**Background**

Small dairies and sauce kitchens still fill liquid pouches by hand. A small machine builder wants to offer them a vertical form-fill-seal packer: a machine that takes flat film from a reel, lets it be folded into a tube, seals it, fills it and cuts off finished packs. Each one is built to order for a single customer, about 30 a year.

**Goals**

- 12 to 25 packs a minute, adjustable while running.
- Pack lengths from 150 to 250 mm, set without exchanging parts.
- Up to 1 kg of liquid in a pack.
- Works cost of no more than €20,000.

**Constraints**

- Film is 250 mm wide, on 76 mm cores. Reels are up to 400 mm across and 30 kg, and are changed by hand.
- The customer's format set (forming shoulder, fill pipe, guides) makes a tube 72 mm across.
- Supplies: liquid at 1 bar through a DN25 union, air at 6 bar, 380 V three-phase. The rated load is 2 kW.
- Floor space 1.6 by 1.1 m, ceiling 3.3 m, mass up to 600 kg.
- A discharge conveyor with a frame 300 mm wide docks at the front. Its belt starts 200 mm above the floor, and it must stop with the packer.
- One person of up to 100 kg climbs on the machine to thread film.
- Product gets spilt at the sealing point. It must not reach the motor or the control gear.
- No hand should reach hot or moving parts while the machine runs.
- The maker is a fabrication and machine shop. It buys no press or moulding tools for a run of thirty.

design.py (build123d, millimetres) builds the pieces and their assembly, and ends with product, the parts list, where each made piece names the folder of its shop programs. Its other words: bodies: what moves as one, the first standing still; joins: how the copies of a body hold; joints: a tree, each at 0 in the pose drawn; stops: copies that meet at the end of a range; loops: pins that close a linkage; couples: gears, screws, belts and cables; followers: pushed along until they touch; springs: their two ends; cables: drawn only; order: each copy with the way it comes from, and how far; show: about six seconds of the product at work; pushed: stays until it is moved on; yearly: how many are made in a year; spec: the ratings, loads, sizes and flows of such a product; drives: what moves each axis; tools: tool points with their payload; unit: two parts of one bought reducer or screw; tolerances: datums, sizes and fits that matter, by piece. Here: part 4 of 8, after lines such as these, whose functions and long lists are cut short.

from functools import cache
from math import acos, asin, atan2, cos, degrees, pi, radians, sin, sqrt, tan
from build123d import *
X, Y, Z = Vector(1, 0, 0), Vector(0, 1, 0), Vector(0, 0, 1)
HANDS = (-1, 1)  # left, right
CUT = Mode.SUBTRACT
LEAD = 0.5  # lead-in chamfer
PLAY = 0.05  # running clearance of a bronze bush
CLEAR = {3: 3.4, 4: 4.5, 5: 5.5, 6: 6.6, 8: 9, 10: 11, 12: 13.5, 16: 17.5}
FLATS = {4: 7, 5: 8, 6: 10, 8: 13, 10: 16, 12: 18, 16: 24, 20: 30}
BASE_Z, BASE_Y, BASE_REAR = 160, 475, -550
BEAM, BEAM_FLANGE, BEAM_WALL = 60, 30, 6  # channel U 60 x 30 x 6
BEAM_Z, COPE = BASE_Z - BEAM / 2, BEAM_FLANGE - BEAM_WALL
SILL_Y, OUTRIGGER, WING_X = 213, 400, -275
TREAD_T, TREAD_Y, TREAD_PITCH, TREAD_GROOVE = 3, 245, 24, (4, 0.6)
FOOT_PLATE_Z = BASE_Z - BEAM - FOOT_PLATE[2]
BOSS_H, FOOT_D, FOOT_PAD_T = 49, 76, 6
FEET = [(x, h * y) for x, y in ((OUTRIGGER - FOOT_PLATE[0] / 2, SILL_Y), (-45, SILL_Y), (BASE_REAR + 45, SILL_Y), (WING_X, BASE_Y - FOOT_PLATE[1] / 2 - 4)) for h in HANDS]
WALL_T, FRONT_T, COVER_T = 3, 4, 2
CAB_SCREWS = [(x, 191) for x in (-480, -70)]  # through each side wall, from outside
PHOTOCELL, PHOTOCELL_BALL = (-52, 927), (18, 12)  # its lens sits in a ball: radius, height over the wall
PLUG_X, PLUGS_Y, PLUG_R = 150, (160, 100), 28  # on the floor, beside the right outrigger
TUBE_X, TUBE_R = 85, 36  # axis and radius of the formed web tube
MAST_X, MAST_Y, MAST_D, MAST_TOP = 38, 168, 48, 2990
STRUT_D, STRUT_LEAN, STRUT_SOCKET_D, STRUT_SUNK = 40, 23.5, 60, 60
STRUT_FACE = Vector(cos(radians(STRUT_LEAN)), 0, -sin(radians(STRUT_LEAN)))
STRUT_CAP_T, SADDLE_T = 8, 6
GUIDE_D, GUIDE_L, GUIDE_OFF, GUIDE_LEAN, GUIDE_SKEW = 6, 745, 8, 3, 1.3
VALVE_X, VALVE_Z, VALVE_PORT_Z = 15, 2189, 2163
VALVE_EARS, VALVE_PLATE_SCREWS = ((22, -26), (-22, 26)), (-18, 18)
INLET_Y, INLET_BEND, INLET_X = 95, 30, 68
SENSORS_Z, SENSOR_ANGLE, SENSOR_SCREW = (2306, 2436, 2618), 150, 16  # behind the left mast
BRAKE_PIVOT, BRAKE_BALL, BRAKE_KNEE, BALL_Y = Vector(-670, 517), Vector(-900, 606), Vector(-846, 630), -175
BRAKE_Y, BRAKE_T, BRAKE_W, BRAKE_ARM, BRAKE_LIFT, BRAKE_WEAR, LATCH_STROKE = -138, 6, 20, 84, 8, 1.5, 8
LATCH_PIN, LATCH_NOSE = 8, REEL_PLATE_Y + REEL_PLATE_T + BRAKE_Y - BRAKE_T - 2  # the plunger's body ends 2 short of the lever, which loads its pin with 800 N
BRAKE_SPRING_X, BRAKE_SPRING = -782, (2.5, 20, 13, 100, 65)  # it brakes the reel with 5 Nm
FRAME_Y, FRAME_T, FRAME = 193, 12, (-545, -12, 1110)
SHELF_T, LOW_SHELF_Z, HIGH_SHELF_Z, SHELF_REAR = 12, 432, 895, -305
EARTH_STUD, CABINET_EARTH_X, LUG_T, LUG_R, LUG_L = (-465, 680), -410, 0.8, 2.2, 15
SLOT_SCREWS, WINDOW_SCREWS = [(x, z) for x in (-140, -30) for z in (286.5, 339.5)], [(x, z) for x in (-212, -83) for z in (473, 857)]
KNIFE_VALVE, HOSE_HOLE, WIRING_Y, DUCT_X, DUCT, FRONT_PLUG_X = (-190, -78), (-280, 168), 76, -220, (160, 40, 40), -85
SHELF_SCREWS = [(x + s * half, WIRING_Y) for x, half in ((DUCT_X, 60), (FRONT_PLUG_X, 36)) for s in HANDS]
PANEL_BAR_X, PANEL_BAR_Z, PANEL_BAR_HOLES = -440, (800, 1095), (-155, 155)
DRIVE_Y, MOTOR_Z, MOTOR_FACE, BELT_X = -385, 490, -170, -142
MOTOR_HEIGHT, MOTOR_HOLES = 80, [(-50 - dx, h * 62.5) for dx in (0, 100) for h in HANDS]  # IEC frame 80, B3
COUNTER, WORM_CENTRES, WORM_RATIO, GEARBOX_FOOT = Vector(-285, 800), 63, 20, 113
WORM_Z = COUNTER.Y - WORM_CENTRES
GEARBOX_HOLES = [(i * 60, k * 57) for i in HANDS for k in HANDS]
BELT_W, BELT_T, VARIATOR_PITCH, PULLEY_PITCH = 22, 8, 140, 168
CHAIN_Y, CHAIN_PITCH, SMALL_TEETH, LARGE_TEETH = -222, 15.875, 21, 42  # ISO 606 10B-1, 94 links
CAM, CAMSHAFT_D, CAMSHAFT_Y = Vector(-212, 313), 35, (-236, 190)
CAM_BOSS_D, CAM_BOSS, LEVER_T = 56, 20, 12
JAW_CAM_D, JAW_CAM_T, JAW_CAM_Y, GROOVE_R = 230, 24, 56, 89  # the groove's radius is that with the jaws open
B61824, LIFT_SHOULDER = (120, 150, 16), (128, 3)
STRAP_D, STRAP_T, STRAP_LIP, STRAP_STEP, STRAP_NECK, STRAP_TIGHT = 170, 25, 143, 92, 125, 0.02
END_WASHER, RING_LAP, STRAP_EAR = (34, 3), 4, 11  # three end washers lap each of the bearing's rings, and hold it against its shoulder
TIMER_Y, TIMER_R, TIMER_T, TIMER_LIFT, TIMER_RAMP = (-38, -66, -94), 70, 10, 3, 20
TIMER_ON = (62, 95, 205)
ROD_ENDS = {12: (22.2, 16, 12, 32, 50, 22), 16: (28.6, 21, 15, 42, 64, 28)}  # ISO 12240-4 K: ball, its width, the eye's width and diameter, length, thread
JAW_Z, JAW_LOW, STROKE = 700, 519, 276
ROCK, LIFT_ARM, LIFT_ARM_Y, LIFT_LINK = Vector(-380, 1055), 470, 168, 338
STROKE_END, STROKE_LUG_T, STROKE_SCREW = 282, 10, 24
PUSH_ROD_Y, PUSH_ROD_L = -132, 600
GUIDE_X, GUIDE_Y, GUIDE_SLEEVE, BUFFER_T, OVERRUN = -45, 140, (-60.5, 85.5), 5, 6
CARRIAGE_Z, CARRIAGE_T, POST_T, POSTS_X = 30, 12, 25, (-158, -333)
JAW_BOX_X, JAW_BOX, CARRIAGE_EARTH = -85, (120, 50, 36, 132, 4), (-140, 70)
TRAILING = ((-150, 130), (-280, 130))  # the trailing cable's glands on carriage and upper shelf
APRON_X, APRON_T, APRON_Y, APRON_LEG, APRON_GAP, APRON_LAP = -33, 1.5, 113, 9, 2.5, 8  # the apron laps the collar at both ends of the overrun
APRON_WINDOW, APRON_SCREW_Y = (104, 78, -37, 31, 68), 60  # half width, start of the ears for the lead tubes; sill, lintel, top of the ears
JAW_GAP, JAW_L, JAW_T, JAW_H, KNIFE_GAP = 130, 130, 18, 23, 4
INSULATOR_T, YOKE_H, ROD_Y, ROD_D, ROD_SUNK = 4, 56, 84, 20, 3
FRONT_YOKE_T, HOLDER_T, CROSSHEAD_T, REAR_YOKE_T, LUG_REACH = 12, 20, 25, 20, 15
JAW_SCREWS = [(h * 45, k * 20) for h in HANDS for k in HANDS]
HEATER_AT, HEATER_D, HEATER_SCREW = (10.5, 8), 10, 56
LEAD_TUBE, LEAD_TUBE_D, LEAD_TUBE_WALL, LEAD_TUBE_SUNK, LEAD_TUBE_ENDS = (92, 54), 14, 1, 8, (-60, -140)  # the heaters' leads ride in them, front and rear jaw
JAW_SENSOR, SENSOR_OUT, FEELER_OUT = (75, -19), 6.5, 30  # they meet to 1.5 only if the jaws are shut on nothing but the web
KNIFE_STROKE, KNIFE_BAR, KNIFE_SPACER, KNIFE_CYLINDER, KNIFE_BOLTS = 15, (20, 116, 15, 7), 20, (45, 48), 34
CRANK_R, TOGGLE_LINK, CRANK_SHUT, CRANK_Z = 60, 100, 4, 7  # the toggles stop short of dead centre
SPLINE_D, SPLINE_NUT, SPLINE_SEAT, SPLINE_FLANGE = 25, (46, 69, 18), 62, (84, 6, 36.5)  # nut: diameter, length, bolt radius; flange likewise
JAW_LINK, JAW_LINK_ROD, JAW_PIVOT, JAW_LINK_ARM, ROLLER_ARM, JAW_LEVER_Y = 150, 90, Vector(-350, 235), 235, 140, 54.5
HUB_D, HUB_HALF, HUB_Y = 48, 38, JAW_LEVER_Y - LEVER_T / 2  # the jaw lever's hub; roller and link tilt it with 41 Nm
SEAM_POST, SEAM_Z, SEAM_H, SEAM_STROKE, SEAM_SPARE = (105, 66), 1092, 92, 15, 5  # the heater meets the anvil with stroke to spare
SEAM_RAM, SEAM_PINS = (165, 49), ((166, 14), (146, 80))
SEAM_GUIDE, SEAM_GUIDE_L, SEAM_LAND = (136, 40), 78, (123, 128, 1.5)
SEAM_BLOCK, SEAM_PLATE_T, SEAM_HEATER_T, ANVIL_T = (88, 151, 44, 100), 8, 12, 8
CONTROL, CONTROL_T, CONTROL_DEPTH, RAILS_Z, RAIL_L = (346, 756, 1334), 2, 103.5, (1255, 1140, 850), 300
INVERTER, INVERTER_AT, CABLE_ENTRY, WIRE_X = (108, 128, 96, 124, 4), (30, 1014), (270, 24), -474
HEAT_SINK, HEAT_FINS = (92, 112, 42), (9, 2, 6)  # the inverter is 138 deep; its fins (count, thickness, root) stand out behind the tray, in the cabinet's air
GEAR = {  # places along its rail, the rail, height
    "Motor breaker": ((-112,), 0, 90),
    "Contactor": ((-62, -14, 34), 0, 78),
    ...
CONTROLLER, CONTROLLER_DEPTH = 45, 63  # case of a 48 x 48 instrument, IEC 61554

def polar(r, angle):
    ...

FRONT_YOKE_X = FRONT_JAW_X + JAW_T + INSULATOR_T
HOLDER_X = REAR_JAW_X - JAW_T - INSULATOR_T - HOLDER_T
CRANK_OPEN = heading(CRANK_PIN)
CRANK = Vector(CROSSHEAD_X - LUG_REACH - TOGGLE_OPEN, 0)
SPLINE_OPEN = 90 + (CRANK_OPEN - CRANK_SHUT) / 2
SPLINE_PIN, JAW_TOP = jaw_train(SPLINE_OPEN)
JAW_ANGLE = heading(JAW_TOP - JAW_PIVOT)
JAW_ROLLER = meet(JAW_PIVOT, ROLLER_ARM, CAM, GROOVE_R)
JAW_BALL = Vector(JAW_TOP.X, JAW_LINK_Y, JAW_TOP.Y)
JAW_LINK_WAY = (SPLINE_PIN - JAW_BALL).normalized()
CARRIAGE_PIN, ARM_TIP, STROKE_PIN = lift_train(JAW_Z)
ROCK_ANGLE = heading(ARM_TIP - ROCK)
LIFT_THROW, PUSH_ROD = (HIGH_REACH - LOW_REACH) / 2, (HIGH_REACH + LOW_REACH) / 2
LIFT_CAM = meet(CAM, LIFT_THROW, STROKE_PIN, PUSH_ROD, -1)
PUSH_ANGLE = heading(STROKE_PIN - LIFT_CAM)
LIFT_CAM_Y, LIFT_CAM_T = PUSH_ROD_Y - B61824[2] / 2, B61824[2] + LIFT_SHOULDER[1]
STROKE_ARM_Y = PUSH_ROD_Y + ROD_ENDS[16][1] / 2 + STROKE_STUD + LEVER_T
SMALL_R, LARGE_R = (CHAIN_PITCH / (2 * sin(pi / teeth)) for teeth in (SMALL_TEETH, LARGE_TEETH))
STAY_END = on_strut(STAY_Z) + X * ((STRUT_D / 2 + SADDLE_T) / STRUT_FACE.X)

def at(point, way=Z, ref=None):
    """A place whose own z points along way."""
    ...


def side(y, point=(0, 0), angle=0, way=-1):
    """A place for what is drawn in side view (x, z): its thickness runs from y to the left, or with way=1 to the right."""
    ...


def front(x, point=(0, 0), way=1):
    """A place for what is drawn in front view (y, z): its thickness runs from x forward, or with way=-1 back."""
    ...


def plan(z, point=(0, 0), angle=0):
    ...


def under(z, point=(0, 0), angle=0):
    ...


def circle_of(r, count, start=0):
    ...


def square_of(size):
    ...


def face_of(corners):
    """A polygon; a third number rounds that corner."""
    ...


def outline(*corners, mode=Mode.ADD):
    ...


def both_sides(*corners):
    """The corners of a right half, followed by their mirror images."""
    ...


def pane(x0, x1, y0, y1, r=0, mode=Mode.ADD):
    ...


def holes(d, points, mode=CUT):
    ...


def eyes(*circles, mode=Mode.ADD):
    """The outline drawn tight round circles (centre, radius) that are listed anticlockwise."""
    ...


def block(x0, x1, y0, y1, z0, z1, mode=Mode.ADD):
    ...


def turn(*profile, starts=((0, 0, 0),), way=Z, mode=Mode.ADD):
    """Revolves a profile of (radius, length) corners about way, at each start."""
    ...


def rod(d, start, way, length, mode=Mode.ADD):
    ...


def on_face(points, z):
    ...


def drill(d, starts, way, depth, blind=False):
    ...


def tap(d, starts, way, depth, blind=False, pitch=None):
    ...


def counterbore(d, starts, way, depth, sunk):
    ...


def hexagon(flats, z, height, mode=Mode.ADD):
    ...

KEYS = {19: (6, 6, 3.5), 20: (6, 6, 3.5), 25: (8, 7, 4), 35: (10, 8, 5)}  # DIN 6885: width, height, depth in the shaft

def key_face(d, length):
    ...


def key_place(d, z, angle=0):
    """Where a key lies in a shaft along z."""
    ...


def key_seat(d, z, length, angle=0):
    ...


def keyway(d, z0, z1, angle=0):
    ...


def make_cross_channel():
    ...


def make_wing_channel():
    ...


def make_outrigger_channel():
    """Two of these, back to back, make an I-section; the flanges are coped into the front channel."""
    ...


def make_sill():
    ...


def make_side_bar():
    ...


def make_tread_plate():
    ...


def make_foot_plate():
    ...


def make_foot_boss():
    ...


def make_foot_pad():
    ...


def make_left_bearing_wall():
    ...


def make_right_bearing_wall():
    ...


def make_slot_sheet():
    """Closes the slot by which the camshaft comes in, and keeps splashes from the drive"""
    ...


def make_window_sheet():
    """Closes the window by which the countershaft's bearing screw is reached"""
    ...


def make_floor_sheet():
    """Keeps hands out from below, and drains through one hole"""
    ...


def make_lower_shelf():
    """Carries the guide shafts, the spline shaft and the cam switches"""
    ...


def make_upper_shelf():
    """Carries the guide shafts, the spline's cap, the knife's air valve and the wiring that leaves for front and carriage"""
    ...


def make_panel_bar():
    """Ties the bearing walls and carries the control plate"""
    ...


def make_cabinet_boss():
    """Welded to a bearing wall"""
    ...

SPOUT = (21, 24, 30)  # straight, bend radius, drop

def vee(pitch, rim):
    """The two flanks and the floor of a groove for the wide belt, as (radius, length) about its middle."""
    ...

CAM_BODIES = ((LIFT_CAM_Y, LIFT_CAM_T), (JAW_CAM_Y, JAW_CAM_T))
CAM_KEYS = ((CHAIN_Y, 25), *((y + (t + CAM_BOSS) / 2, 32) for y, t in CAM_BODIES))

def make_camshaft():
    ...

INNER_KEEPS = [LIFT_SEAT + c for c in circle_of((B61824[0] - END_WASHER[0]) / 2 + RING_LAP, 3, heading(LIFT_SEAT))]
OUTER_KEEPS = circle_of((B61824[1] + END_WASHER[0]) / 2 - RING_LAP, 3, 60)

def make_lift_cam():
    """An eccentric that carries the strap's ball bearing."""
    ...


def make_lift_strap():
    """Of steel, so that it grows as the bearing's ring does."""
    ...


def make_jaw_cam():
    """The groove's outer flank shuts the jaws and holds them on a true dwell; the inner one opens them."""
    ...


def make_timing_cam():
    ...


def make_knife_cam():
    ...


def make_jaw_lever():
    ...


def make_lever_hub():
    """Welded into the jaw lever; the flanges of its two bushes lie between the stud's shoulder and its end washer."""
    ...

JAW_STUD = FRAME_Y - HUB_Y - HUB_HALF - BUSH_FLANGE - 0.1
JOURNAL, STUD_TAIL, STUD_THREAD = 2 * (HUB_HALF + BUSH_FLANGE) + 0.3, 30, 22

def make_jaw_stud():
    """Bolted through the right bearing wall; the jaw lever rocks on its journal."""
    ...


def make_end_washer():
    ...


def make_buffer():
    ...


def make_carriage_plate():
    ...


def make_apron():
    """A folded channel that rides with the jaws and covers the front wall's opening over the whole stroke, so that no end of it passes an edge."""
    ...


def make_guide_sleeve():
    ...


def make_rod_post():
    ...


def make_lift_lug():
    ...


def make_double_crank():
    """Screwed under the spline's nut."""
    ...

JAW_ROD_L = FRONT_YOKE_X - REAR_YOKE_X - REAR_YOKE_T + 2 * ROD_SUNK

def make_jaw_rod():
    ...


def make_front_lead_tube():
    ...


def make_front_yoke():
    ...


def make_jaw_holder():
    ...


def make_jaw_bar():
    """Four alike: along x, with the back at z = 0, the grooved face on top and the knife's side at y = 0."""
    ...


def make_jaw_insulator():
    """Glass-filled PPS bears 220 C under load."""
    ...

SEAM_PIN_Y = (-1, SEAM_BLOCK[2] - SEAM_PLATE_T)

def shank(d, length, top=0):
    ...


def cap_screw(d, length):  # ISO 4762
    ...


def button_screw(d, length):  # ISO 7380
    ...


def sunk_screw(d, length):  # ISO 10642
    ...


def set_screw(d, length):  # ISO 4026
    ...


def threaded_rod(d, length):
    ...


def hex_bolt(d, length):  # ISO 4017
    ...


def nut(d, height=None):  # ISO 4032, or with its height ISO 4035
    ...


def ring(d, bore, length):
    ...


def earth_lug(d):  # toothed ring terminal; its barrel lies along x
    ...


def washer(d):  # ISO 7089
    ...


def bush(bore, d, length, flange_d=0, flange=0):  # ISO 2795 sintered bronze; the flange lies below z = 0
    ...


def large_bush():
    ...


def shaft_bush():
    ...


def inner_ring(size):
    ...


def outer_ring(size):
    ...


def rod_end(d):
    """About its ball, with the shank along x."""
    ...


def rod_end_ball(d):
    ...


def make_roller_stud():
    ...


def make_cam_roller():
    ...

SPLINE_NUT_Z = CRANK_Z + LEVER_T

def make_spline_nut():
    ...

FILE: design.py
def make_spline_ring():
    (d, t, bolts), b, r = SPLINE_FLANGE, (SPLINE_NUT[0] + PLAY) / 2, SPLINE_SEAT / 2
    top = CARRIAGE_Z + CARRIAGE_T - SPLINE_NUT_Z
    with BuildPart() as p:
        turn((b, 6), (r - LEAD, 6), (r, 6 + LEAD), (r, top), (d / 2, top), (d / 2, top + t), (r, top + t), (r, 42), (b, 42), (b, 34.05), (b + 3, 34.05), (b + 3, 13.95), (b, 13.95))
        drill(CLEAR[5], on_face(circle_of(bolts, 4, 45), top), Z, t)
    return p.part


def make_knife_cylinder():
    """Its face lies at z = 0, and its rod comes out below."""
    size, length = KNIFE_CYLINDER
    with BuildPart() as p:
        with BuildSketch():
            RectangleRounded(size, size, 4)
        extrude(amount=length)
        turn((0, 0), (6.03, 0), (6.03, 33.9 - KNIFE_STROKE), (16.05, 33.9 - KNIFE_STROKE), (16.05, 42.1), (0, 42.1), mode=CUT)
        counterbore(5, on_face(square_of(KNIFE_BOLTS), length), -Z, length, 5.5)
    return p.part


def make_knife_ram():
    with BuildPart() as p:
        turn(*shank(8, 12, -4), (6, -4), (6, 34), (16, 34), (16, 42), (0, 42))
    return p.part


def make_duct():
    length, width, height = DUCT
    with BuildPart() as p:
        with BuildSketch(Plane.YZ):
            outline(*both_sides((width / 2, 0), (width / 2, height), (7, height), (7, height - 2), (width / 2 - 2, height - 2), (width / 2 - 2, 2)))
        extrude(amount=length / 2, both=True)
        drill(CLEAR[4], [(x - DUCT_X, 0, 0) for x, _ in SHELF_SCREWS[:2]], Z, 2)
    return p.part


@cache
def key(d, length):  # DIN 6885 A
    with BuildPart() as p:
        extrude(key_face(d, length), amount=KEYS[d][1], dir=Z)
    return p.part

@cache
def u_bolt(d, leg):
    """DIN 3570, M6: round a tube whose axis is y, with its legs toward z."""
    r = d / 2 + 3
    with BuildPart() as p:
        with BuildLine(Plane.XZ):
            Line((r, leg), (r, 0))
            ThreePointArc((r, 0), (0, -r), (-r, 0))
            Line((-r, 0), (-r, leg))
        with BuildSketch(Plane((r, 0, leg))):
            Circle(3)
        sweep()
    return p.part


FLANGE_UNITS = {35: (117, 92, 14, 16, 34, 44), 25: (95, 70, 12, 14, 27, 36)}  # UCF 207 and 205: square, holes, hole, flange, housing, overall


@cache
def flange_housing(d):
    size, spacing, hole, flange, height, _ = FLANGE_UNITS[d]
    with BuildPart() as p:
        with BuildSketch():
            RectangleRounded(size, size, 12)
            holes(hole, square_of(spacing))
        extrude(amount=flange)
        turn((0, flange), (1.38 * d, flange), (1.28 * d, height), (0, height))
        turn((0, 0), (0.75 * d, 0), (0.75 * d, 8), (d + 0.05, 8), (d + 0.05, height - 5), (0.75 * d, height - 5), (0.75 * d, height), (0, height), mode=CUT)
    return p.part


@cache
def flange_insert(d):
    height, overall = FLANGE_UNITS[d][4:]
    with BuildPart() as p:
        turn((d / 2, 2), (0.68 * d, 2), (0.68 * d, 8.05), (d, 8.05), (d, height - 5.05), (0.68 * d, height - 5.05), (0.68 * d, overall), (d / 2, overall))
        tap(6, [(0.68 * d, 0, overall - 4.5)], -X, 0.3 * d)
    return p.part


@cache
def make_levelling_foot():
    with BuildPart() as p:
        turn((0, 0), (FOOT_D / 2, 0), (FOOT_D / 2, 6, 2), (15, 11), (15, 12), (10, 12), (10, 69), (9, 70), (0, 70))
        hexagon(24, 12, 8)
    return p.part


@cache
def hinge_half(off, reach, pin):
    """Half of a weld-on hinge; its flat looks toward x, off from the axis."""
    r, length = off - 1, 5 * off
    with BuildPart() as p:
        turn((0, -length), (r, -length, r - 0.5), (r, 0), (0, 0), way=Z if pin else -Z)
        block(0, off, -r / 3, r / 3, *((r - length, 0) if pin else (0, length - r)))
        if pin:
            rod(r, (0, 0, 0), Z, reach)
        else:
            drill(r + 0.1, [(0, 0, 0)], Z, reach + 1)
    return p.part


def make_motor():
    """Along x from the shaft's shoulder, with the terminal box to the left and the brake under the cowl."""
    with BuildPart() as p:
        turn((0, 0), (30, 0), (64, 14, 6), (64, 165), (74, 165), (74, 240, 22), (0, 240), way=-X)
        with BuildSketch(Plane.YZ.offset(-24)):
            with PolarLocations(66, 24, 7.5):
                Rectangle(12, 3)
        extrude(amount=-135)
        for h in HANDS:
            block(-162, -38, h * 45, h * 76, -MOTOR_HEIGHT, 9 - MOTOR_HEIGHT)
            block(-150, -50, h * 36, h * 50, 2 - MOTOR_HEIGHT, -40)
        with BuildSketch(Plane.XZ.offset(55)):
            pane(-132, -60, -38, 38, 6)
        extrude(amount=42)
        rod(18, (-78, -82, 38), Z, 16)
        rod(8, (-200, 0, 70), Z, 60)  # releases the brake for turning by hand
        rod(16, (-200, 0, 110), Z, 30)
        drill(10, [(x, y, -MOTOR_HEIGHT) for x, y in MOTOR_HOLES], Z, 9)
        turn((0, 0), (10.1, 0), (10.1, 25), (36.3, 25), (36.3, 155), (10.1, 155), (10.1, 200), (0, 200), way=-X, mode=CUT)
    return p.part


MOTOR_KEY = 18


def make_motor_rotor():
    with BuildPart() as p:
        turn((0, -199), (10.05, -199), (10.05, -154.8), (36, -154.8), (36, -25.2), (10.05, -25.2), (10.05, 0), (9.5, 0), (9.5, 39), (8.5, 40), (0, 40))
        key_seat(19, MOTOR_KEY, 28)
    return p.part


def make_variator():
    """Spring-loaded pulley: the belt sinks between its cones as the motor is drawn away."""
    with BuildPart() as p:
        turn((9.5, -27.5), (20, -27.5), (20, -18), (80, -16), *vee(VARIATOR_PITCH, 80), (80, 19), (68, 19), (66, 15), (20, 15), (20, 34, 3), (9.5, 34))
        for k in range(12):
            extrude(Rot(0, 0, 30 * k) * (Plane.XZ * face_of([(18, 14), (69, 14), (69, 19), (18, 31)])), amount=3, both=True)
        keyway(19, -28, 15)
        tap(6, [(20, 0, -23)], -X, 10)
    return p.part


def make_belt():
    small, large, centres = VARIATOR_PITCH / 2, PULLEY_PITCH / 2, WORM_Z - MOTOR_Z
    with BuildPart() as p:
        with BuildSketch():
            eyes(((0, 0), small + BELT_T / 2), ((0, centres), large + BELT_T / 2))
            eyes(((0, 0), small - BELT_T / 2), ((0, centres), large - BELT_T / 2), mode=CUT)
        extrude(amount=vee(VARIATOR_PITCH, 80)[2][1], both=True)
    return p.part


def make_gearbox():
    """About its output, with the worm below and along x."""
    foot = -GEARBOX_FOOT
    with BuildPart() as p:
        with BuildSketch(Plane.XZ):
            outline((-72, foot), (72, foot), (72, 70, 30), (-72, 70, 30))
        extrude(amount=38, both=True)
        with BuildSketch(Plane.XY.offset(foot)):
            RectangleRounded(150, 138, 8)
            holes(CLEAR[8], GEARBOX_HOLES)
        extrude(amount=12)
        turn((0, -46), (32, -46), (32, -42), (50, -42), (50, 42), (32, 42), (32, 46), (0, 46), way=Y)
        turn((0, -104), (33, -104, 8), (33, 100, 4), (0, 100), starts=[(0, 0, -WORM_CENTRES)], way=X)
        for z in (-86, -75, -64, -53):
            block(-72, 72, -47, 47, z - 2, z + 2)
        rod(16, (20, 0, 70), Z, 7)
        turn((0, -46), (20.05, -46), (20.05, -14.2), (49, -14.2), (49, 14.2), (20.05, 14.2), (20.05, 46), (0, 46), way=Y, mode=CUT)
        turn((0, -85), (10.05, -85), (10.05, -35.2), (15, -35.2), (15, 35.2), (10.05, 35.2), (10.05, 100), (0, 100), starts=[(0, 0, -WORM_CENTRES)], way=X, mode=CUT)
    return p.part


def make_worm_wheel():
    with BuildPart() as p:
        turn((12.5, -46), (20, -46), (20, -14), (48, -14), (48, 14), (20, 14), (20, 46), (12.5, 46))
        keyway(25, -46, 46)
    return p.part


PULLEY_SEAT = BELT_X - COUNTER.X


def make_worm_shaft():
    with BuildPart() as p:
        turn((0, -84), (10, -84), (10, -35), (14.5, -35), (14.5, 35), (10, 35), (10, PULLEY_SEAT - 16), (9.5, PULLEY_SEAT - 16), (9.5, 209), (8.5, 210), (0, 210))
        hexagon(FLATS[8], 210, 20)  # for a hand crank with a 13 socket
        key_seat(19, PULLEY_SEAT + 10, 40)
    return p.part


def sprocket_plate(teeth, r):
    gaps = [Edge.make_three_point_arc(polar(r + 4, a - 0.4 * 360 / teeth), polar(r - 5.1, a), polar(r + 4, a + 0.4 * 360 / teeth)) for a in (k * 360 / teeth for k in range(teeth))]
    tips = [Edge.make_line(a @ 1, b @ 0) for a, b in zip(gaps, gaps[1:] + gaps[:1])]
    extrude(Face(Wire(gaps + tips)), amount=4.5, both=True)


def make_chain_wheel():
    with BuildPart() as p:
        sprocket_plate(LARGE_TEETH, LARGE_R)
        rod(64, (0, 0, -14), Z, 28)
        drill(CAMSHAFT_D, [(0, 0, -14)], Z, 28)
        keyway(CAMSHAFT_D, -14, 14)
        tap(6, [(32, 0, 9)], -X, 14)
    return p.part


def make_slip_clutch():
    with BuildPart() as p:
        sprocket_plate(SMALL_TEETH, SMALL_R)
        turn((0, -12), (40, -12), (40, 14), (52, 14), (52, 44, 4), (24, 44), (24, 60), (0, 60))
        drill(25, [(0, 0, -12)], Z, 72)
        keyway(25, -12, 60)
        tap(6, [(24, 0, 49)], -X, 12)
    return p.part


def make_chain():
    """Its side plates, and its rollers where it runs free; drawn in side view."""
    small, large = SMALL_R, LARGE_R
    with BuildSketch() as loop:
        eyes((COUNTER, small), (CAM, large))
    path = loop.sketch.wire()
    count = 2 * round(path.length / CHAIN_PITCH / 2)
    steps = [(path @ (k / count / 2), (path % (k / count / 2)).cross(Z)) for k in range(2 * count)]
    edge = lambda s: [c + n * s * (4.5 if k % 2 else 7) for k, (c, n) in enumerate(steps)]
    scalloped = lambda e: Wire([Edge.make_three_point_arc(e[k - 1], e[k], e[k + 1]) for k in range(0, len(e), 2)])
    inner, outer = sorted((scalloped(edge(s)) for s in HANDS), key=lambda w: w.length)
    with BuildPart() as p:
        for s in HANDS:
            extrude(Pos(0, 0, 4.55 * s) * Face(outer, [inner]), amount=3, dir=Z * s)
        turn((0, -5), (5, -5), (5, 5), (0, 5), starts=[c for c, _ in steps[::2] if (c - COUNTER).length > small + 10 and (c - CAM).length > large + 10])
    return p.part


def make_handwheel():
    with BuildPart() as p:
        turn((38, -6, 5), (50, -6, 5), (50, 6, 5), (38, 6, 5))
        turn((0, -8), (13, -8), (13, 14), (0, 14))
        for k in range(3):
            rod(8, polar(10, 120 * k), polar(1, 120 * k), 33)
        turn((0, 0), (4, 0), (4, 16), (8, 42, 12), (5, 56, 3), (0, 56), starts=[polar(44, 180)], way=-Z)
        tap(12, [(0, 0, 14)], -Z, 22)
    return p.part


@cache
def tommy_screw(d, length, neck, reach, ball):
    """A clamping screw with its handle toward x; it bears at z = 0."""
    with BuildPart() as p:
        turn(*shank(d, length), (d + 1, 0), (d + 1, 6), (6, 8), (6, neck + 6, 2), (0, neck + 6))
        rod(7, (0, 0, neck), X, reach)
        if ball:
            with Locations((reach, 0, neck)):
                Sphere(ball / 2)
    return p.part


def make_ball_knob():
    with BuildPart() as p:
        Sphere(12.5)
        split(bisect_by=Plane.XY.offset(-11))
        tap(6, [(0, 0, -11)], Z, 16)
    return p.part


@cache
def spike():  # ISO 4027 M6x25
    with BuildPart() as p:
        turn((0, -25), (0.5, -25), (3, -22.5), (3, 0), (0, 0))
        hexagon(3, -3.5, 6, CUT)
    return p.part


def make_latch_body():
    """Screws through the reel plate, below z = 0."""
    b = LATCH_PIN / 2 + 0.03
    with BuildPart() as p:
        rod(16, (0, 0, -LATCH_NOSE), Z, LATCH_NOSE + 20)
        hexagon(19, 0, 5)
        turn((0, -LATCH_NOSE), (b, -LATCH_NOSE), (b, 11 - LATCH_STROKE), (5.5, 11 - LATCH_STROKE), (5.5, 14), (b, 14), (b, 20), (0, 20), mode=CUT)
    return p.part


def make_latch_pin():
    r, knob = LATCH_PIN / 2, 33
    with BuildPart() as p:
        turn(*shank(LATCH_PIN, LATCH_NOSE, 11), (5.45, 11), (5.45, 14), (r, 14), (r, knob), (7, knob), (7, knob + 8), (12, knob + 10), (12, knob + 16, 4), (0, knob + 16))
    return p.part


def make_filling_valve():
    """Diaphragm valve with its air head on top and the outlet in front; an elbow on the right turns the inlet union clear of the mast."""
    port = VALVE_PORT_Z - VALVE_Z
    with BuildPart() as p:
        turn((0, -56), (14, -56), (22, -46), (22, 0), (12, 0), (12, 36), (30, 38), (44, 45), (44, 53), (30, 61, 6), (7, 64), (7, 76), (0, 76))
        for c in circle_of(39, 8, 22.5):
            rod(7, c + Z * 41, Z, 18)
        with BuildSketch():
            eyes(*[(c, 7) for c in VALVE_EARS])
            holes(CLEAR[5], VALVE_EARS)
        extrude(amount=-6)
        rod(16, (0, 0, port), X, TUBE_X - VALVE_X - SPOUT[0] - SPOUT[1])
        turn((0, 0), (23, 0), (23, 22), (0, 22), starts=[(INLET_X - 32, INLET_Y, port)], way=X)  # DN25 union
        with BuildLine(Plane.XY.offset(port)) as inlet:
            FilletPolyline((0, -6), (0, INLET_Y), (INLET_X, INLET_Y), radius=INLET_BEND)
        for d, mode in ((28, Mode.ADD), (22, CUT)):
            with BuildSketch(Plane((0, -6, port), z_dir=Y)):
                Circle(d / 2)
            sweep(path=inlet.wire(), mode=mode)
        drill(9, [(0, 0, port)], X, 40)
    return p.part


SEAM_PISTON = 13 + SEAM_STROKE + SEAM_SPARE


def make_seam_cylinder():
    """Its nose screws into the ram plate, below z = 0."""
    with BuildPart() as p:
        turn((5.05, -SEAM_PLATE_T), (10, -SEAM_PLATE_T), (10, 0), (13.5, 0), (13.5, 49), (9, 51), (9, 57), (0, 57), (0, SEAM_PISTON + 6.1), (12.5, SEAM_PISTON + 6.1), (12.5, 12.9), (5.05, 12.9))
    return p.part


SEAM_HEATER_Y = SEAM_PIN_Y[0] + SEAM_STROKE + SEAM_HEATER_T


def make_seam_ram():
    tip = SEAM_HEATER_Y - SEAM_BLOCK[2]
    with BuildPart() as p:
        turn((0, tip - 9), (3, tip - 9), (3, tip), (5, tip), (5, SEAM_PISTON), (12.45, SEAM_PISTON), (12.45, SEAM_PISTON + 6), (0, SEAM_PISTON + 6))
    return p.part


@cache
def make_cam_switch():
    with BuildPart() as p:
        turn((4.05, -30), (8, -30), (8, 20), (6, 20), (6, 26), (0, 26), (0, -8), (4.05, -8))
    return p.part


@cache
def make_switch_plunger():
    with BuildPart() as p:
        turn((0, 0), (4, 0, 3.9), (4, 33), (0, 33))
    return p.part


@cache
def panel_device(d, t, head, behind):
    """Sits in a hole of a wall t thick whose face is z = 0; head is the profile in front of it."""
    with BuildPart() as p:
        turn((0, -t - behind), (d / 2, -t - behind), (d / 2, 0), *head)
    return p.part


@cache
def make_stop_button():
    return panel_device(22, WALL_T, ((14, 0), (14, 8), (9, 8), (9, 18), (16, 18), (16, 29, 6), (0, 29)), 28)


def make_start_button():
    return panel_device(22, WALL_T, ((14, 0), (14, 10), (11, 10), (11, 12), (0, 12)), 28)


@cache
def make_panel_button():
    return panel_device(22, COVER_T, ((14, 0), (14, 10), (11, 10), (11, 12), (0, 12)), 28)


@cache
def make_panel_knob():
    return panel_device(22, COVER_T, ((14, 0), (14, 10), (10, 10), (9, 26, 2), (0, 26)), 28)


@cache
def make_controller():
    """Its bezel stands on z = 0."""
    r = CONTROLLER / 2
    with BuildPart() as p:
        block(-r, r, -r, r, -CONTROLLER_DEPTH, 0)
        block(-24, 24, -24, 24, 0, 6)
    return p.part


@cache
def frame(length, width, wall, height, lip=0):
    """Stands on z = 0; a lip lies below."""
    with BuildPart() as p:
        block(-length / 2, length / 2, -width / 2, width / 2, 0, height)
        if lip:
            block(-length / 2 - lip, length / 2 + lip, -width / 2 - lip, width / 2 + lip, -2, 0)
        block(wall - length / 2, length / 2 - wall, wall - width / 2, width / 2 - wall, -2, height, CUT)
    return p.part


def make_photocell():
    """Its ball is turned so that the lens looks at the tube's axis."""
    r, z = PHOTOCELL_BALL
    with BuildPart() as p:
        add(panel_device(30, FRONT_T, ((25, 0), (25, z + 6, 3), (0, z + 6)), 18))
        turn((0, z), (r, z), (r, z + r, r - 2), (0, z + r))
        rod(16, (0, 0, z), Vector(-PHOTOCELL[0], 0, TUBE_X - z).normalized(), r + 5)
    return p.part


@cache
def hose_nipple(d, length, side_port=False):
    with BuildPart() as p:
        turn((d / 4, -14), (d / 2, -14), (d / 2, 0), (d / 2, 7), (0.36 * d, 7), (0.36 * d, length - 8), (0.45 * d, length - 8), (0.34 * d, length), (d / 4, length))
        hexagon(1.25 * d, 0, 7)
        drill(d / 2, [(0, 0, -14)], Z, 24)
        if side_port:
            rod(d - 1, (0, 0, -22), Z, 8)
            drill(d / 2, [(0, 0, -14)], -Z, 7)
            drill(d / 2 - 1, [(-d / 2, 0, -18)], X, d / 2)
    return p.part


@cache
def cable_bush(d, bore, length=7):
    with BuildPart() as p:
        turn((bore / 2, -length), (d / 2 - 0.5, -length), (d / 2, 1 - length), (d / 2, 0), (d / 2 + 2, 0), (d / 2 + 2, 1.5), (bore / 2, 1.5))
    return p.part


@cache
def make_lead_grip():
    """Pushed into a lead tube, it grips the three leads and lets them out through a bell mouth."""
    r = LEAD_TUBE_D / 2 - LEAD_TUBE_WALL
    with BuildPart() as p:
        turn((3.5, -10), (r - 0.5, -10), (r, -9), (r, 0), (r + 2, 0), (r + 2, 5, 1), (3.5, 5, 3))
    return p.part


def make_blanking_plug():
    """A hollow plug for a 22 hole in 2 mm sheet. Its four barbed fingers spring out behind the sheet."""
    with BuildPart() as p:
        turn((0, 0), (9.9, 0), (9.9, -9), (10.5, -9), (11.4, -COVER_T - 3.4), (11.4, -COVER_T - 0.5), (10.95, -COVER_T - 0.05), (10.95, 0), (13, 0), (13, 1.5), (0, 1.5))
        with Locations((0, 0, -5)), PolarLocations(0, 2, angular_range=180):
            Box(26, 5, 9, mode=Mode.SUBTRACT)
    return p.part


@cache
def cord_end():
    with BuildPart() as p:
        turn((0, 0), (9, 0), (11, 18), (22, 32, 6), (24, 72), (PLUG_R, 72), (PLUG_R, 118), (PLUG_R - 3, 118), (PLUG_R - 3, 84), (0, 84))
    return p.part


@cache
def make_gland(d):
    r, b = 0.68 * d, 0.32 * d
    with BuildPart() as p:
        turn((b, -8), (d / 2, -8), (d / 2, 0), (r, 0), (r, 3.5), (0.7 * r, 3.5), (0.7 * r, 5.5), (r - 0.3, 5.5), (r - 0.3, 20), (0.7 * r, 25), (b, 25))
    return p.part


@cache
def cased(length, width, height, spacing, screw):
    """A case on z = 0 with two lugs, 3 thick, along x."""
    with BuildPart() as p:
        with BuildSketch():
            RectangleRounded(length, width, 3)
        extrude(amount=height)
        fillet(p.edges().group_by(Axis.Z)[-1], 1.5)
        with BuildSketch():
            eyes(((-spacing / 2, 0), screw + 1), ((spacing / 2, 0), screw + 1))
            holes(CLEAR[screw], [(h * spacing / 2, 0) for h in HANDS])
        extrude(amount=3)
    return p.part


def make_inverter():
    """For mounting through a wall: the case stands on z = 0, the heat sink lies below."""
    (width, height, depth), (count, t, root) = HEAT_SINK, HEAT_FINS
    with BuildPart() as p:
        add(cased(*INVERTER))
        block(-width / 2, width / 2, -height / 2, height / 2, -root, 0)
        with BuildSketch(), GridLocations((width - t) / (count - 1), 0, count, 1):
            Rectangle(t, height)
        extrude(amount=-depth)
    return p.part


def make_main_switch():
    with BuildPart() as p:
        add(cased(80, 76, 70, 96, 5))
        turn((0, 70), (32, 70), (30, 105, 5), (0, 105))
        block(-8, 8, -30, 30, 105, 130)
        drill(58, [(0, 0, 0)], Z, 6)
    return p.part


@cache
def make_rail():  # EN 60715, 35 x 7.5
    with BuildPart() as p:
        with BuildSketch(Plane.YZ):
            outline(*both_sides((13.5, 0), (13.5, 6.5), (17.5, 6.5), (17.5, 7.5), (12.5, 7.5), (12.5, 1)))
        extrude(amount=RAIL_L / 2, both=True)
        drill(CLEAR[4], [(h * (RAIL_L / 2 - 8), 0, 0) for h in HANDS], Z, 1)
    return p.part


@cache
def rail_device(name, width, depth):
    """A case whose foot clips round the rail."""
    height = GEAR[name][2]
    with BuildPart() as p:
        with BuildSketch(Plane.YZ):
            outline(*both_sides((17.5, 7.5), (17.5, 6.5), (16.8, 6.5), (17.8, 3.5), (height / 2, 3.5), (height / 2, 0.7 * depth), (22.5, 0.7 * depth), (22.5, depth, 2)))
        extrude(amount=width / 2, both=True)
    return p.part


# Places that several pieces share
CONTROL_FACE = front(PANEL_BAR_X - 8 - CONTROL_T, way=-1)
SEAM_RAM_AT = side(SEAM_BLOCK[2], (SEAM_RAM[0], SEAM_Z + SEAM_RAM[1]), way=1)
SEAM_GUIDE_AT = Vector(SEAM_GUIDE) + Vector(0, SEAM_Z)
RING_KEEPS = [*(side(LIFT_CAM_Y, CAM, way=1) * under(0, c) for c in INNER_KEEPS), *(side(LIFT_CAM_Y, LIFT_CAM, PUSH_ANGLE) * Pos(c) for c in OUTER_KEEPS)]
KNIFE_RAM_AT = front(HOLDER_X - KNIFE_SPACER, (0, JAW_Z), -1)
STROKE_LUG_AT = side(STROKE_ARM_Y, ROCK, ROCK_ANGLE) * at((STROKE_END, 0, 0), X, Y)
ROD_END_AT = PUSH_ROD - ROD_ENDS[16][4]
SHELF_TOP, CARRIAGE_TOP = HIGH_SHELF_Z + SHELF_T, JAW_Z + CARRIAGE_Z + CARRIAGE_T
BRAKE_SPRING_AT = plan(BRAKE_PIVOT.Y + BRAKE_W / 2, (BRAKE_SPRING_X, BRAKE_Y - BRAKE_T / 2))


def on_jaw_link(length, way=1, axis=Y):
    """A place on the jaw link whose x runs along it, or with way=-1 back; its z comes as near to axis as it can."""
    return at(JAW_BALL + JAW_LINK_WAY * length, axis - JAW_LINK_WAY * JAW_LINK_WAY.dot(axis), JAW_LINK_WAY * way)


def on_push_rod(length):
    """A place on the push rod whose z points up along it."""
    return side(PUSH_ROD_Y, LIFT_CAM, PUSH_ANGLE) * at((length, 0, 0), X)


def heater_x(way):
    """The axis of the front (1) or rear (-1) jaw's heaters."""
    return TUBE_X + way * (JAW_GAP / 2 + JAW_T - HEATER_AT[0])


def stay_bolt(hand):
    return at(STAY_END + Y * (hand * MAST_Y) - STRUT_FACE * (STRUT_D / 2 + SADDLE_T), STRUT_FACE, Y)


def on_rail(name):
    ys, rail, _ = GEAR[name]
    return [CONTROL_FACE * Pos(y, RAILS_Z[rail]) for y in ys]


def sensor_at(z):
    return at(Vector(MAST_X, -MAST_Y, z) + polar(MAST_D / 2, SENSOR_ANGLE), polar(1, SENSOR_ANGLE), Z)


def tie_clamp(y, z):
    return Pos(MAST_X, y, z) * Rot(0, -GUIDE_LEAN, 0)


if __name__ == "__main__":
    assembly = Compound(children=[
        # Base and chassis, welded
        *[at((WING_X, h * SILL_Y, BEAM_Z), X * h, Y * h) * make_sill() for h in HANDS],  # Sill
        *[at((WING_X - s * (WING_X + BEAM_FLANGE), BEAM_WALL - BASE_Y, BEAM_Z), Y, Z * s) * make_cross_channel() for s in HANDS],  # Cross channel
        *[at((WING_X - BEAM_FLANGE / 2, y, BEAM_Z), Y, Z) * make_wing_channel() for y in (BEAM_WALL - BASE_Y, SILL_Y + BEAM / 2)],  # Wing channel
        *[at((BASE_REAR, h * (BASE_Y - BEAM_WALL / 2), BEAM_Z), X, Z) * make_side_bar() for h in HANDS],  # Side bar
        *[at((BEAM_WALL - BEAM_FLANGE, h * SILL_Y, BEAM_Z), X, Z * s) * make_outrigger_channel() for h in HANDS for s in HANDS],  # Outrigger channel
        *[plan(BASE_Z, (WING_X, h * (BASE_Y + TREAD_Y) / 2)) * make_tread_plate() for h in HANDS],  # Tread plate
        *[plan(FOOT_PLATE_Z, c) * make_foot_plate() for c in FEET],  # Foot plate
        *[plan(FOOT_PLATE_Z - BOSS_H, c) * make_foot_boss() for c in FEET],  # Foot boss
        side(-FRAME_Y) * make_left_bearing_wall(),  # Left bearing wall-1
        side(FRAME_Y + FRAME_T) * make_right_bearing_wall(),  # Right bearing wall-1
        plan(BASE_Z) * make_floor_sheet(),  # Floor sheet-1
        plan(LOW_SHELF_Z) * make_lower_shelf(),  # Lower shelf-1
        plan(HIGH_SHELF_Z) * make_upper_shelf(),  # Upper shelf-1
        *[front(PANEL_BAR_X, (0, z), -1) * make_panel_bar() for z in PANEL_BAR_Z],  # Panel bar
        *[side(h * (FRAME_Y + FRAME_T), c, way=h) * make_cabinet_boss() for h in HANDS for c in CAB_SCREWS],  # Cabinet boss
        *[plan(FOOT_PAD_T, c) * make_levelling_foot() for c in FEET],  # Foot
        *[plan(0, c) * make_foot_pad() for c in FEET],  # Foot pad
        # Buffers and spline bush
        *[plan(z, (GUIDE_X, h * GUIDE_Y)) * make_buffer() for z in (LOW_SHELF_Z + SHELF_T, HIGH_SHELF_Z - BUFFER_T) for h in HANDS],  # Buffer
        under(LOW_SHELF_Z + SHELF_T, CRANK) * shaft_bush(),  # Spline bush-1
        # Camshaft
        side(0, CAM) * make_camshaft(),  # Camshaft-1
        *[side(y - 5, CAM, 90 - on, 1) * make_timing_cam() for y, on in zip(TIMER_Y[:2], TIMER_ON)],  # Timing cam
        side(TIMER_Y[2] - 5, CAM, 90 - TIMER_ON[2], 1) * make_knife_cam(),  # Knife cam-1
        *[side(y - 5, CAM, 90 - on, 1) * at((CAMSHAFT_D / 2 + 12, 0, 17), X) * set_screw(6, 12) for y, on in zip(TIMER_Y, TIMER_ON)],  # Timing cam screw
        *[side(0, CAM) * key_place(CAMSHAFT_D, -y) * key(35, 32) for y, _ in CAM_KEYS[1:]],  # Cam key
        side(LIFT_CAM_Y, CAM, way=1) * make_lift_cam(),  # Lift cam-1
        side(JAW_CAM_Y, CAM, way=1) * make_jaw_cam(),  # Jaw cam-1
        *[at((CAM.X + 28.5, y + t + CAM_BOSS / 2, CAM.Y), X) * set_screw(8, 8) for y, t in CAM_BODIES],  # Grub screw M8
        side(LIFT_CAM_Y, LIFT_CAM, way=1) * inner_ring(B61824),  # Strap bearing inner ring-1
        side(LIFT_CAM_Y, LIFT_CAM, way=1) * outer_ring(B61824),  # Strap bearing outer ring-1
        side(PUSH_ROD_Y + STRAP_T / 2, LIFT_CAM, PUSH_ANGLE) * make_lift_strap(),  # Lift strap-1
        *[place * make_end_washer() for place in RING_KEEPS],  # End washer
        *[place * Pos(0, 0, END_WASHER[1]) * button_screw(8, 16) for place in RING_KEEPS],  # End screw
        *[side(h * FRAME_Y, CAM, way=-h) * flange_housing(35) for h in HANDS],  # Cam bearing housing
        *[side(h * FRAME_Y, CAM, way=-h) * flange_insert(35) for h in HANDS],  # Cam bearing insert
        *[at((CAM.X + 23.5, h * (FRAME_Y - 39.5), CAM.Y), X) * set_screw(6, 6) for h in HANDS],  # Cam bearing screw
        *[side(h * (FRAME_Y - 16), CAM + c, way=-h) * nut(12) for h in HANDS for c in square_of(92)],  # Nut M12
        *[side(h * (FRAME_Y + FRAME_T), CAM + c, way=h) * hex_bolt(12, 40) for h in HANDS for c in square_of(92)],  # Cam bearing bolt
        side(-FRAME_Y - FRAME_T) * make_slot_sheet(),  # Slot sheet-1
        side(-FRAME_Y - FRAME_T) * make_window_sheet(),  # Window sheet-1
        *[side(-FRAME_Y - FRAME_T - COVER_T, c) * button_screw(5, 10) for c in SLOT_SCREWS + WINDOW_SCREWS],  # Splash screw
        side(0, CAM) * key_place(CAMSHAFT_D, -CHAIN_Y) * key(35, 25),  # Chain wheel key-1
        side(CHAIN_Y, CAM) * make_chain_wheel(),  # Chain wheel-1
        side(CHAIN_Y, CAM) * at((30.5, 0, 9), X) * set_screw(6, 10),  # Wheel screw-1
        *[plan(LOW_SHELF_Z - 4, (CAM.X, y)) * make_cam_switch() for y in TIMER_Y],  # Cam switch
        *[plan(CAM.Y + TIMER_R, (CAM.X, y)) * make_switch_plunger() for y in TIMER_Y],  # Switch plunger
        *[plan(LOW_SHELF_Z + SHELF_T, (CAM.X, y)) * nut(16, 8) for y in TIMER_Y],  # Bulkhead nut
        side(-FRAME_Y, COUNTER, way=1) * flange_housing(25),  # Counter bearing housing-1
        side(-FRAME_Y, COUNTER, way=1) * flange_insert(25),  # Counter bearing insert-1
        *[side(14 - FRAME_Y, COUNTER + c, way=1) * hex_bolt(10, 25) for c in square_of(70)],  # Counter bearing bolt
        # Jaw lever
        side(FRAME_Y, JAW_PIVOT) * make_jaw_stud(),  # Jaw stud-1
        side(FRAME_Y + FRAME_T, JAW_PIVOT, way=1) * nut(16),  # Stud nut-1
        side(JAW_LEVER_Y, JAW_PIVOT, JAW_ANGLE) * make_jaw_lever(),  # Jaw lever-1

        side(HUB_Y, JAW_PIVOT) * make_lever_hub(),  # Lever hub-1
        *[side(HUB_Y + h * HUB_HALF, JAW_PIVOT, way=-h) * large_bush() for h in HANDS],  # Lever bush
        side(JAW_LEVER_Y, JAW_ROLLER, way=1) * make_roller_stud(),  # Roller stud-1
        side(JAW_LEVER_Y, JAW_ROLLER, way=1) * make_cam_roller(),  # Cam roller-1
        side(JAW_LEVER_Y - LEVER_T, JAW_ROLLER) * nut(12, 6),  # Thin nut-1
        side(FRAME_Y - JAW_STUD - JOURNAL, JAW_PIVOT) * make_end_washer(),  # End washer-7
        side(FRAME_Y - JAW_STUD - JOURNAL - 3, JAW_PIVOT) * button_screw(8, 16),  # End screw-7
        on_jaw_link((JAW_LINK + JAW_LINK_ROD) / 2) * Rot(0, 90, 0) * threaded_rod(12, JAW_LINK_ROD),  # Jaw link-1
        *[on_jaw_link(s) * Rot(0, 90, 0) * nut(12, 6) for s in (ROD_ENDS[12][4], JAW_LINK - ROD_ENDS[12][4] - 6)],  # Jaw link nut
        *[place * rod_end(12) for place in (on_jaw_link(0), on_jaw_link(JAW_LINK, -1, Z))],  # Jaw link end
        *[place * rod_end_ball(12) for place in (at(JAW_BALL, Y), at(SPLINE_PIN))],  # Jaw link ball
        at(SPLINE_PIN - Z * (ROD_ENDS[12][1] / 2 + 2.5)) * washer(12),  # Jaw link washer-1
        *[at(c + way * (ROD_ENDS[12][1] / 2), way) * hex_bolt(12, 35) for c, way in ((JAW_BALL, -Y), (SPLINE_PIN, Z))],  # Jaw link bolt
        # Jaw carriage
        plan(JAW_Z + CARRIAGE_Z) * make_carriage_plate(),  # Carriage plate-1
        front(APRON_X, (0, JAW_Z)) * make_apron(),  # Apron-1
        *[front(APRON_X + APRON_T, (h * APRON_SCREW_Y, JAW_Z + CARRIAGE_Z + CARRIAGE_T / 2)) * button_screw(4, 10) for h in HANDS],  # Mounting screw
        *[plan(JAW_Z + sum(GUIDE_SLEEVE) / 2, (GUIDE_X, h * GUIDE_Y)) * make_guide_sleeve() for h in HANDS],  # Guide sleeve
        *[front(x, (h * ROD_Y, JAW_Z)) * make_rod_post() for x in POSTS_X for h in HANDS],  # Rod post
        *[side(h * (LIFT_ARM_Y + LEVER_T / 2) + LEVER_T / 2, CARRIAGE_PIN) * make_lift_lug() for h in HANDS],  # Lift lug
        *[at((GUIDE_X, h * GUIDE_Y, JAW_Z + z), Z * s) * large_bush() for z, s in zip(GUIDE_SLEEVE, (1, -1)) for h in HANDS],  # Guide bush
        *[front(x + POST_T, (h * ROD_Y, JAW_Z), -1) * bush(ROD_D, 24, POST_T) for x in POSTS_X for h in HANDS],  # Rod bush
        plan(CARRIAGE_TOP, (JAW_BOX_X, 0), 90) * cased(*JAW_BOX),  # Jaw terminals-1
        *[plan(CARRIAGE_TOP + 3, (JAW_BOX_X, h * JAW_BOX[3] / 2)) * button_screw(4, 10) for h in HANDS],  # Mounting screw
        *[plan(z, c) * make_gland(16) for z, c in zip((CARRIAGE_TOP, SHELF_TOP), TRAILING)],  # Trailing gland
        plan(JAW_Z + SPLINE_NUT_Z, CRANK) * make_spline_ring(),  # Spline ring-1
        plan(JAW_Z + SPLINE_NUT_Z, CRANK, SPLINE_OPEN) * make_spline_nut(),  # Spline nut-1
        *[plan(CARRIAGE_TOP + SPLINE_FLANGE[1], CRANK + c) * cap_screw(5, 16) for c in circle_of(SPLINE_FLANGE[2], 4, 45)],  # Spline ring screw
        plan(JAW_Z + CRANK_Z, CRANK, CRANK_OPEN) * make_double_crank(),  # Double crank-1
        *[under(JAW_Z + CRANK_Z, CRANK + c) * cap_screw(5, 20) for c in circle_of(SPLINE_NUT[2], 6, SPLINE_OPEN)],  # Crank screw
        front(FRONT_YOKE_X, (0, JAW_Z)) * make_front_yoke(),  # Front yoke-1
        *[at((FRONT_YOKE_X, 0, JAW_Z + k * KNIFE_GAP / 2), -X, -Y * k) * make_jaw_insulator() for k in HANDS],  # Jaw insulator
        *[at((FRONT_YOKE_X - INSULATOR_T, 0, JAW_Z + k * KNIFE_GAP / 2), -X, -Y * k) * make_jaw_bar() for k in HANDS],  # Jaw bar
        *[side(-JAW_L / 2, (heater_x(1), JAW_Z + k * (KNIFE_GAP / 2 + HEATER_AT[1])), way=1) * ring(HEATER_D, 0, JAW_L) for k in HANDS],  # Jaw heater
        *[at((heater_x(1), HEATER_SCREW, JAW_Z + k * (KNIFE_GAP / 2 + JAW_H)), Z * k) * set_screw(4, 10) for k in HANDS],  # Heater screw
        plan(JAW_Z + KNIFE_GAP / 2 + JAW_H, (heater_x(1), -HEATER_SCREW), -90) * earth_lug(4),  # Earth lug-1
        plan(JAW_Z + KNIFE_GAP / 2 + JAW_H + LUG_T, (heater_x(1), -HEATER_SCREW)) * button_screw(4, 6),  # Earth lug screw-1
        front(LEAD_TUBE_ENDS[0], (-LEAD_TUBE[0], JAW_Z + LEAD_TUBE[1])) * make_front_lead_tube(),  # Front lead tube-1
        under(JAW_Z + LEAD_TUBE[1] - LEAD_TUBE_D / 2, (heater_x(1), -LEAD_TUBE[0])) * cable_bush(10, 7, 4),  # Guard bush-1
        front(LEAD_TUBE_ENDS[0], (-LEAD_TUBE[0], JAW_Z + LEAD_TUBE[1]), -1) * make_lead_grip(),  # Lead grip-1
        front(FRONT_YOKE_X - FEELER_OUT, (JAW_SENSOR[0], JAW_Z + JAW_SENSOR[1]), -1) * cap_screw(6, 40),  # Feeler-1
        front(FRONT_YOKE_X, (JAW_SENSOR[0], JAW_Z + JAW_SENSOR[1]), -1) * nut(6),  # Nut M6-1
        *[front(FRONT_YOKE_X + FRONT_YOKE_T, (y, JAW_Z + z)) * sunk_screw(5, 25) for y, z in JAW_SCREWS],  # Front jaw screw
        *[front(FRONT_YOKE_X + ROD_SUNK - JAW_ROD_L / 2, (h * ROD_Y, JAW_Z)) * make_jaw_rod() for h in HANDS],  # Jaw rod
        *[front(FRONT_YOKE_X + FRONT_YOKE_T, (h * ROD_Y, JAW_Z)) * sunk_screw(8, 25) for h in HANDS],  # Front rod screw
        front(HOLDER_X, (0, JAW_Z)) * make_jaw_holder(),  # Jaw holder-1
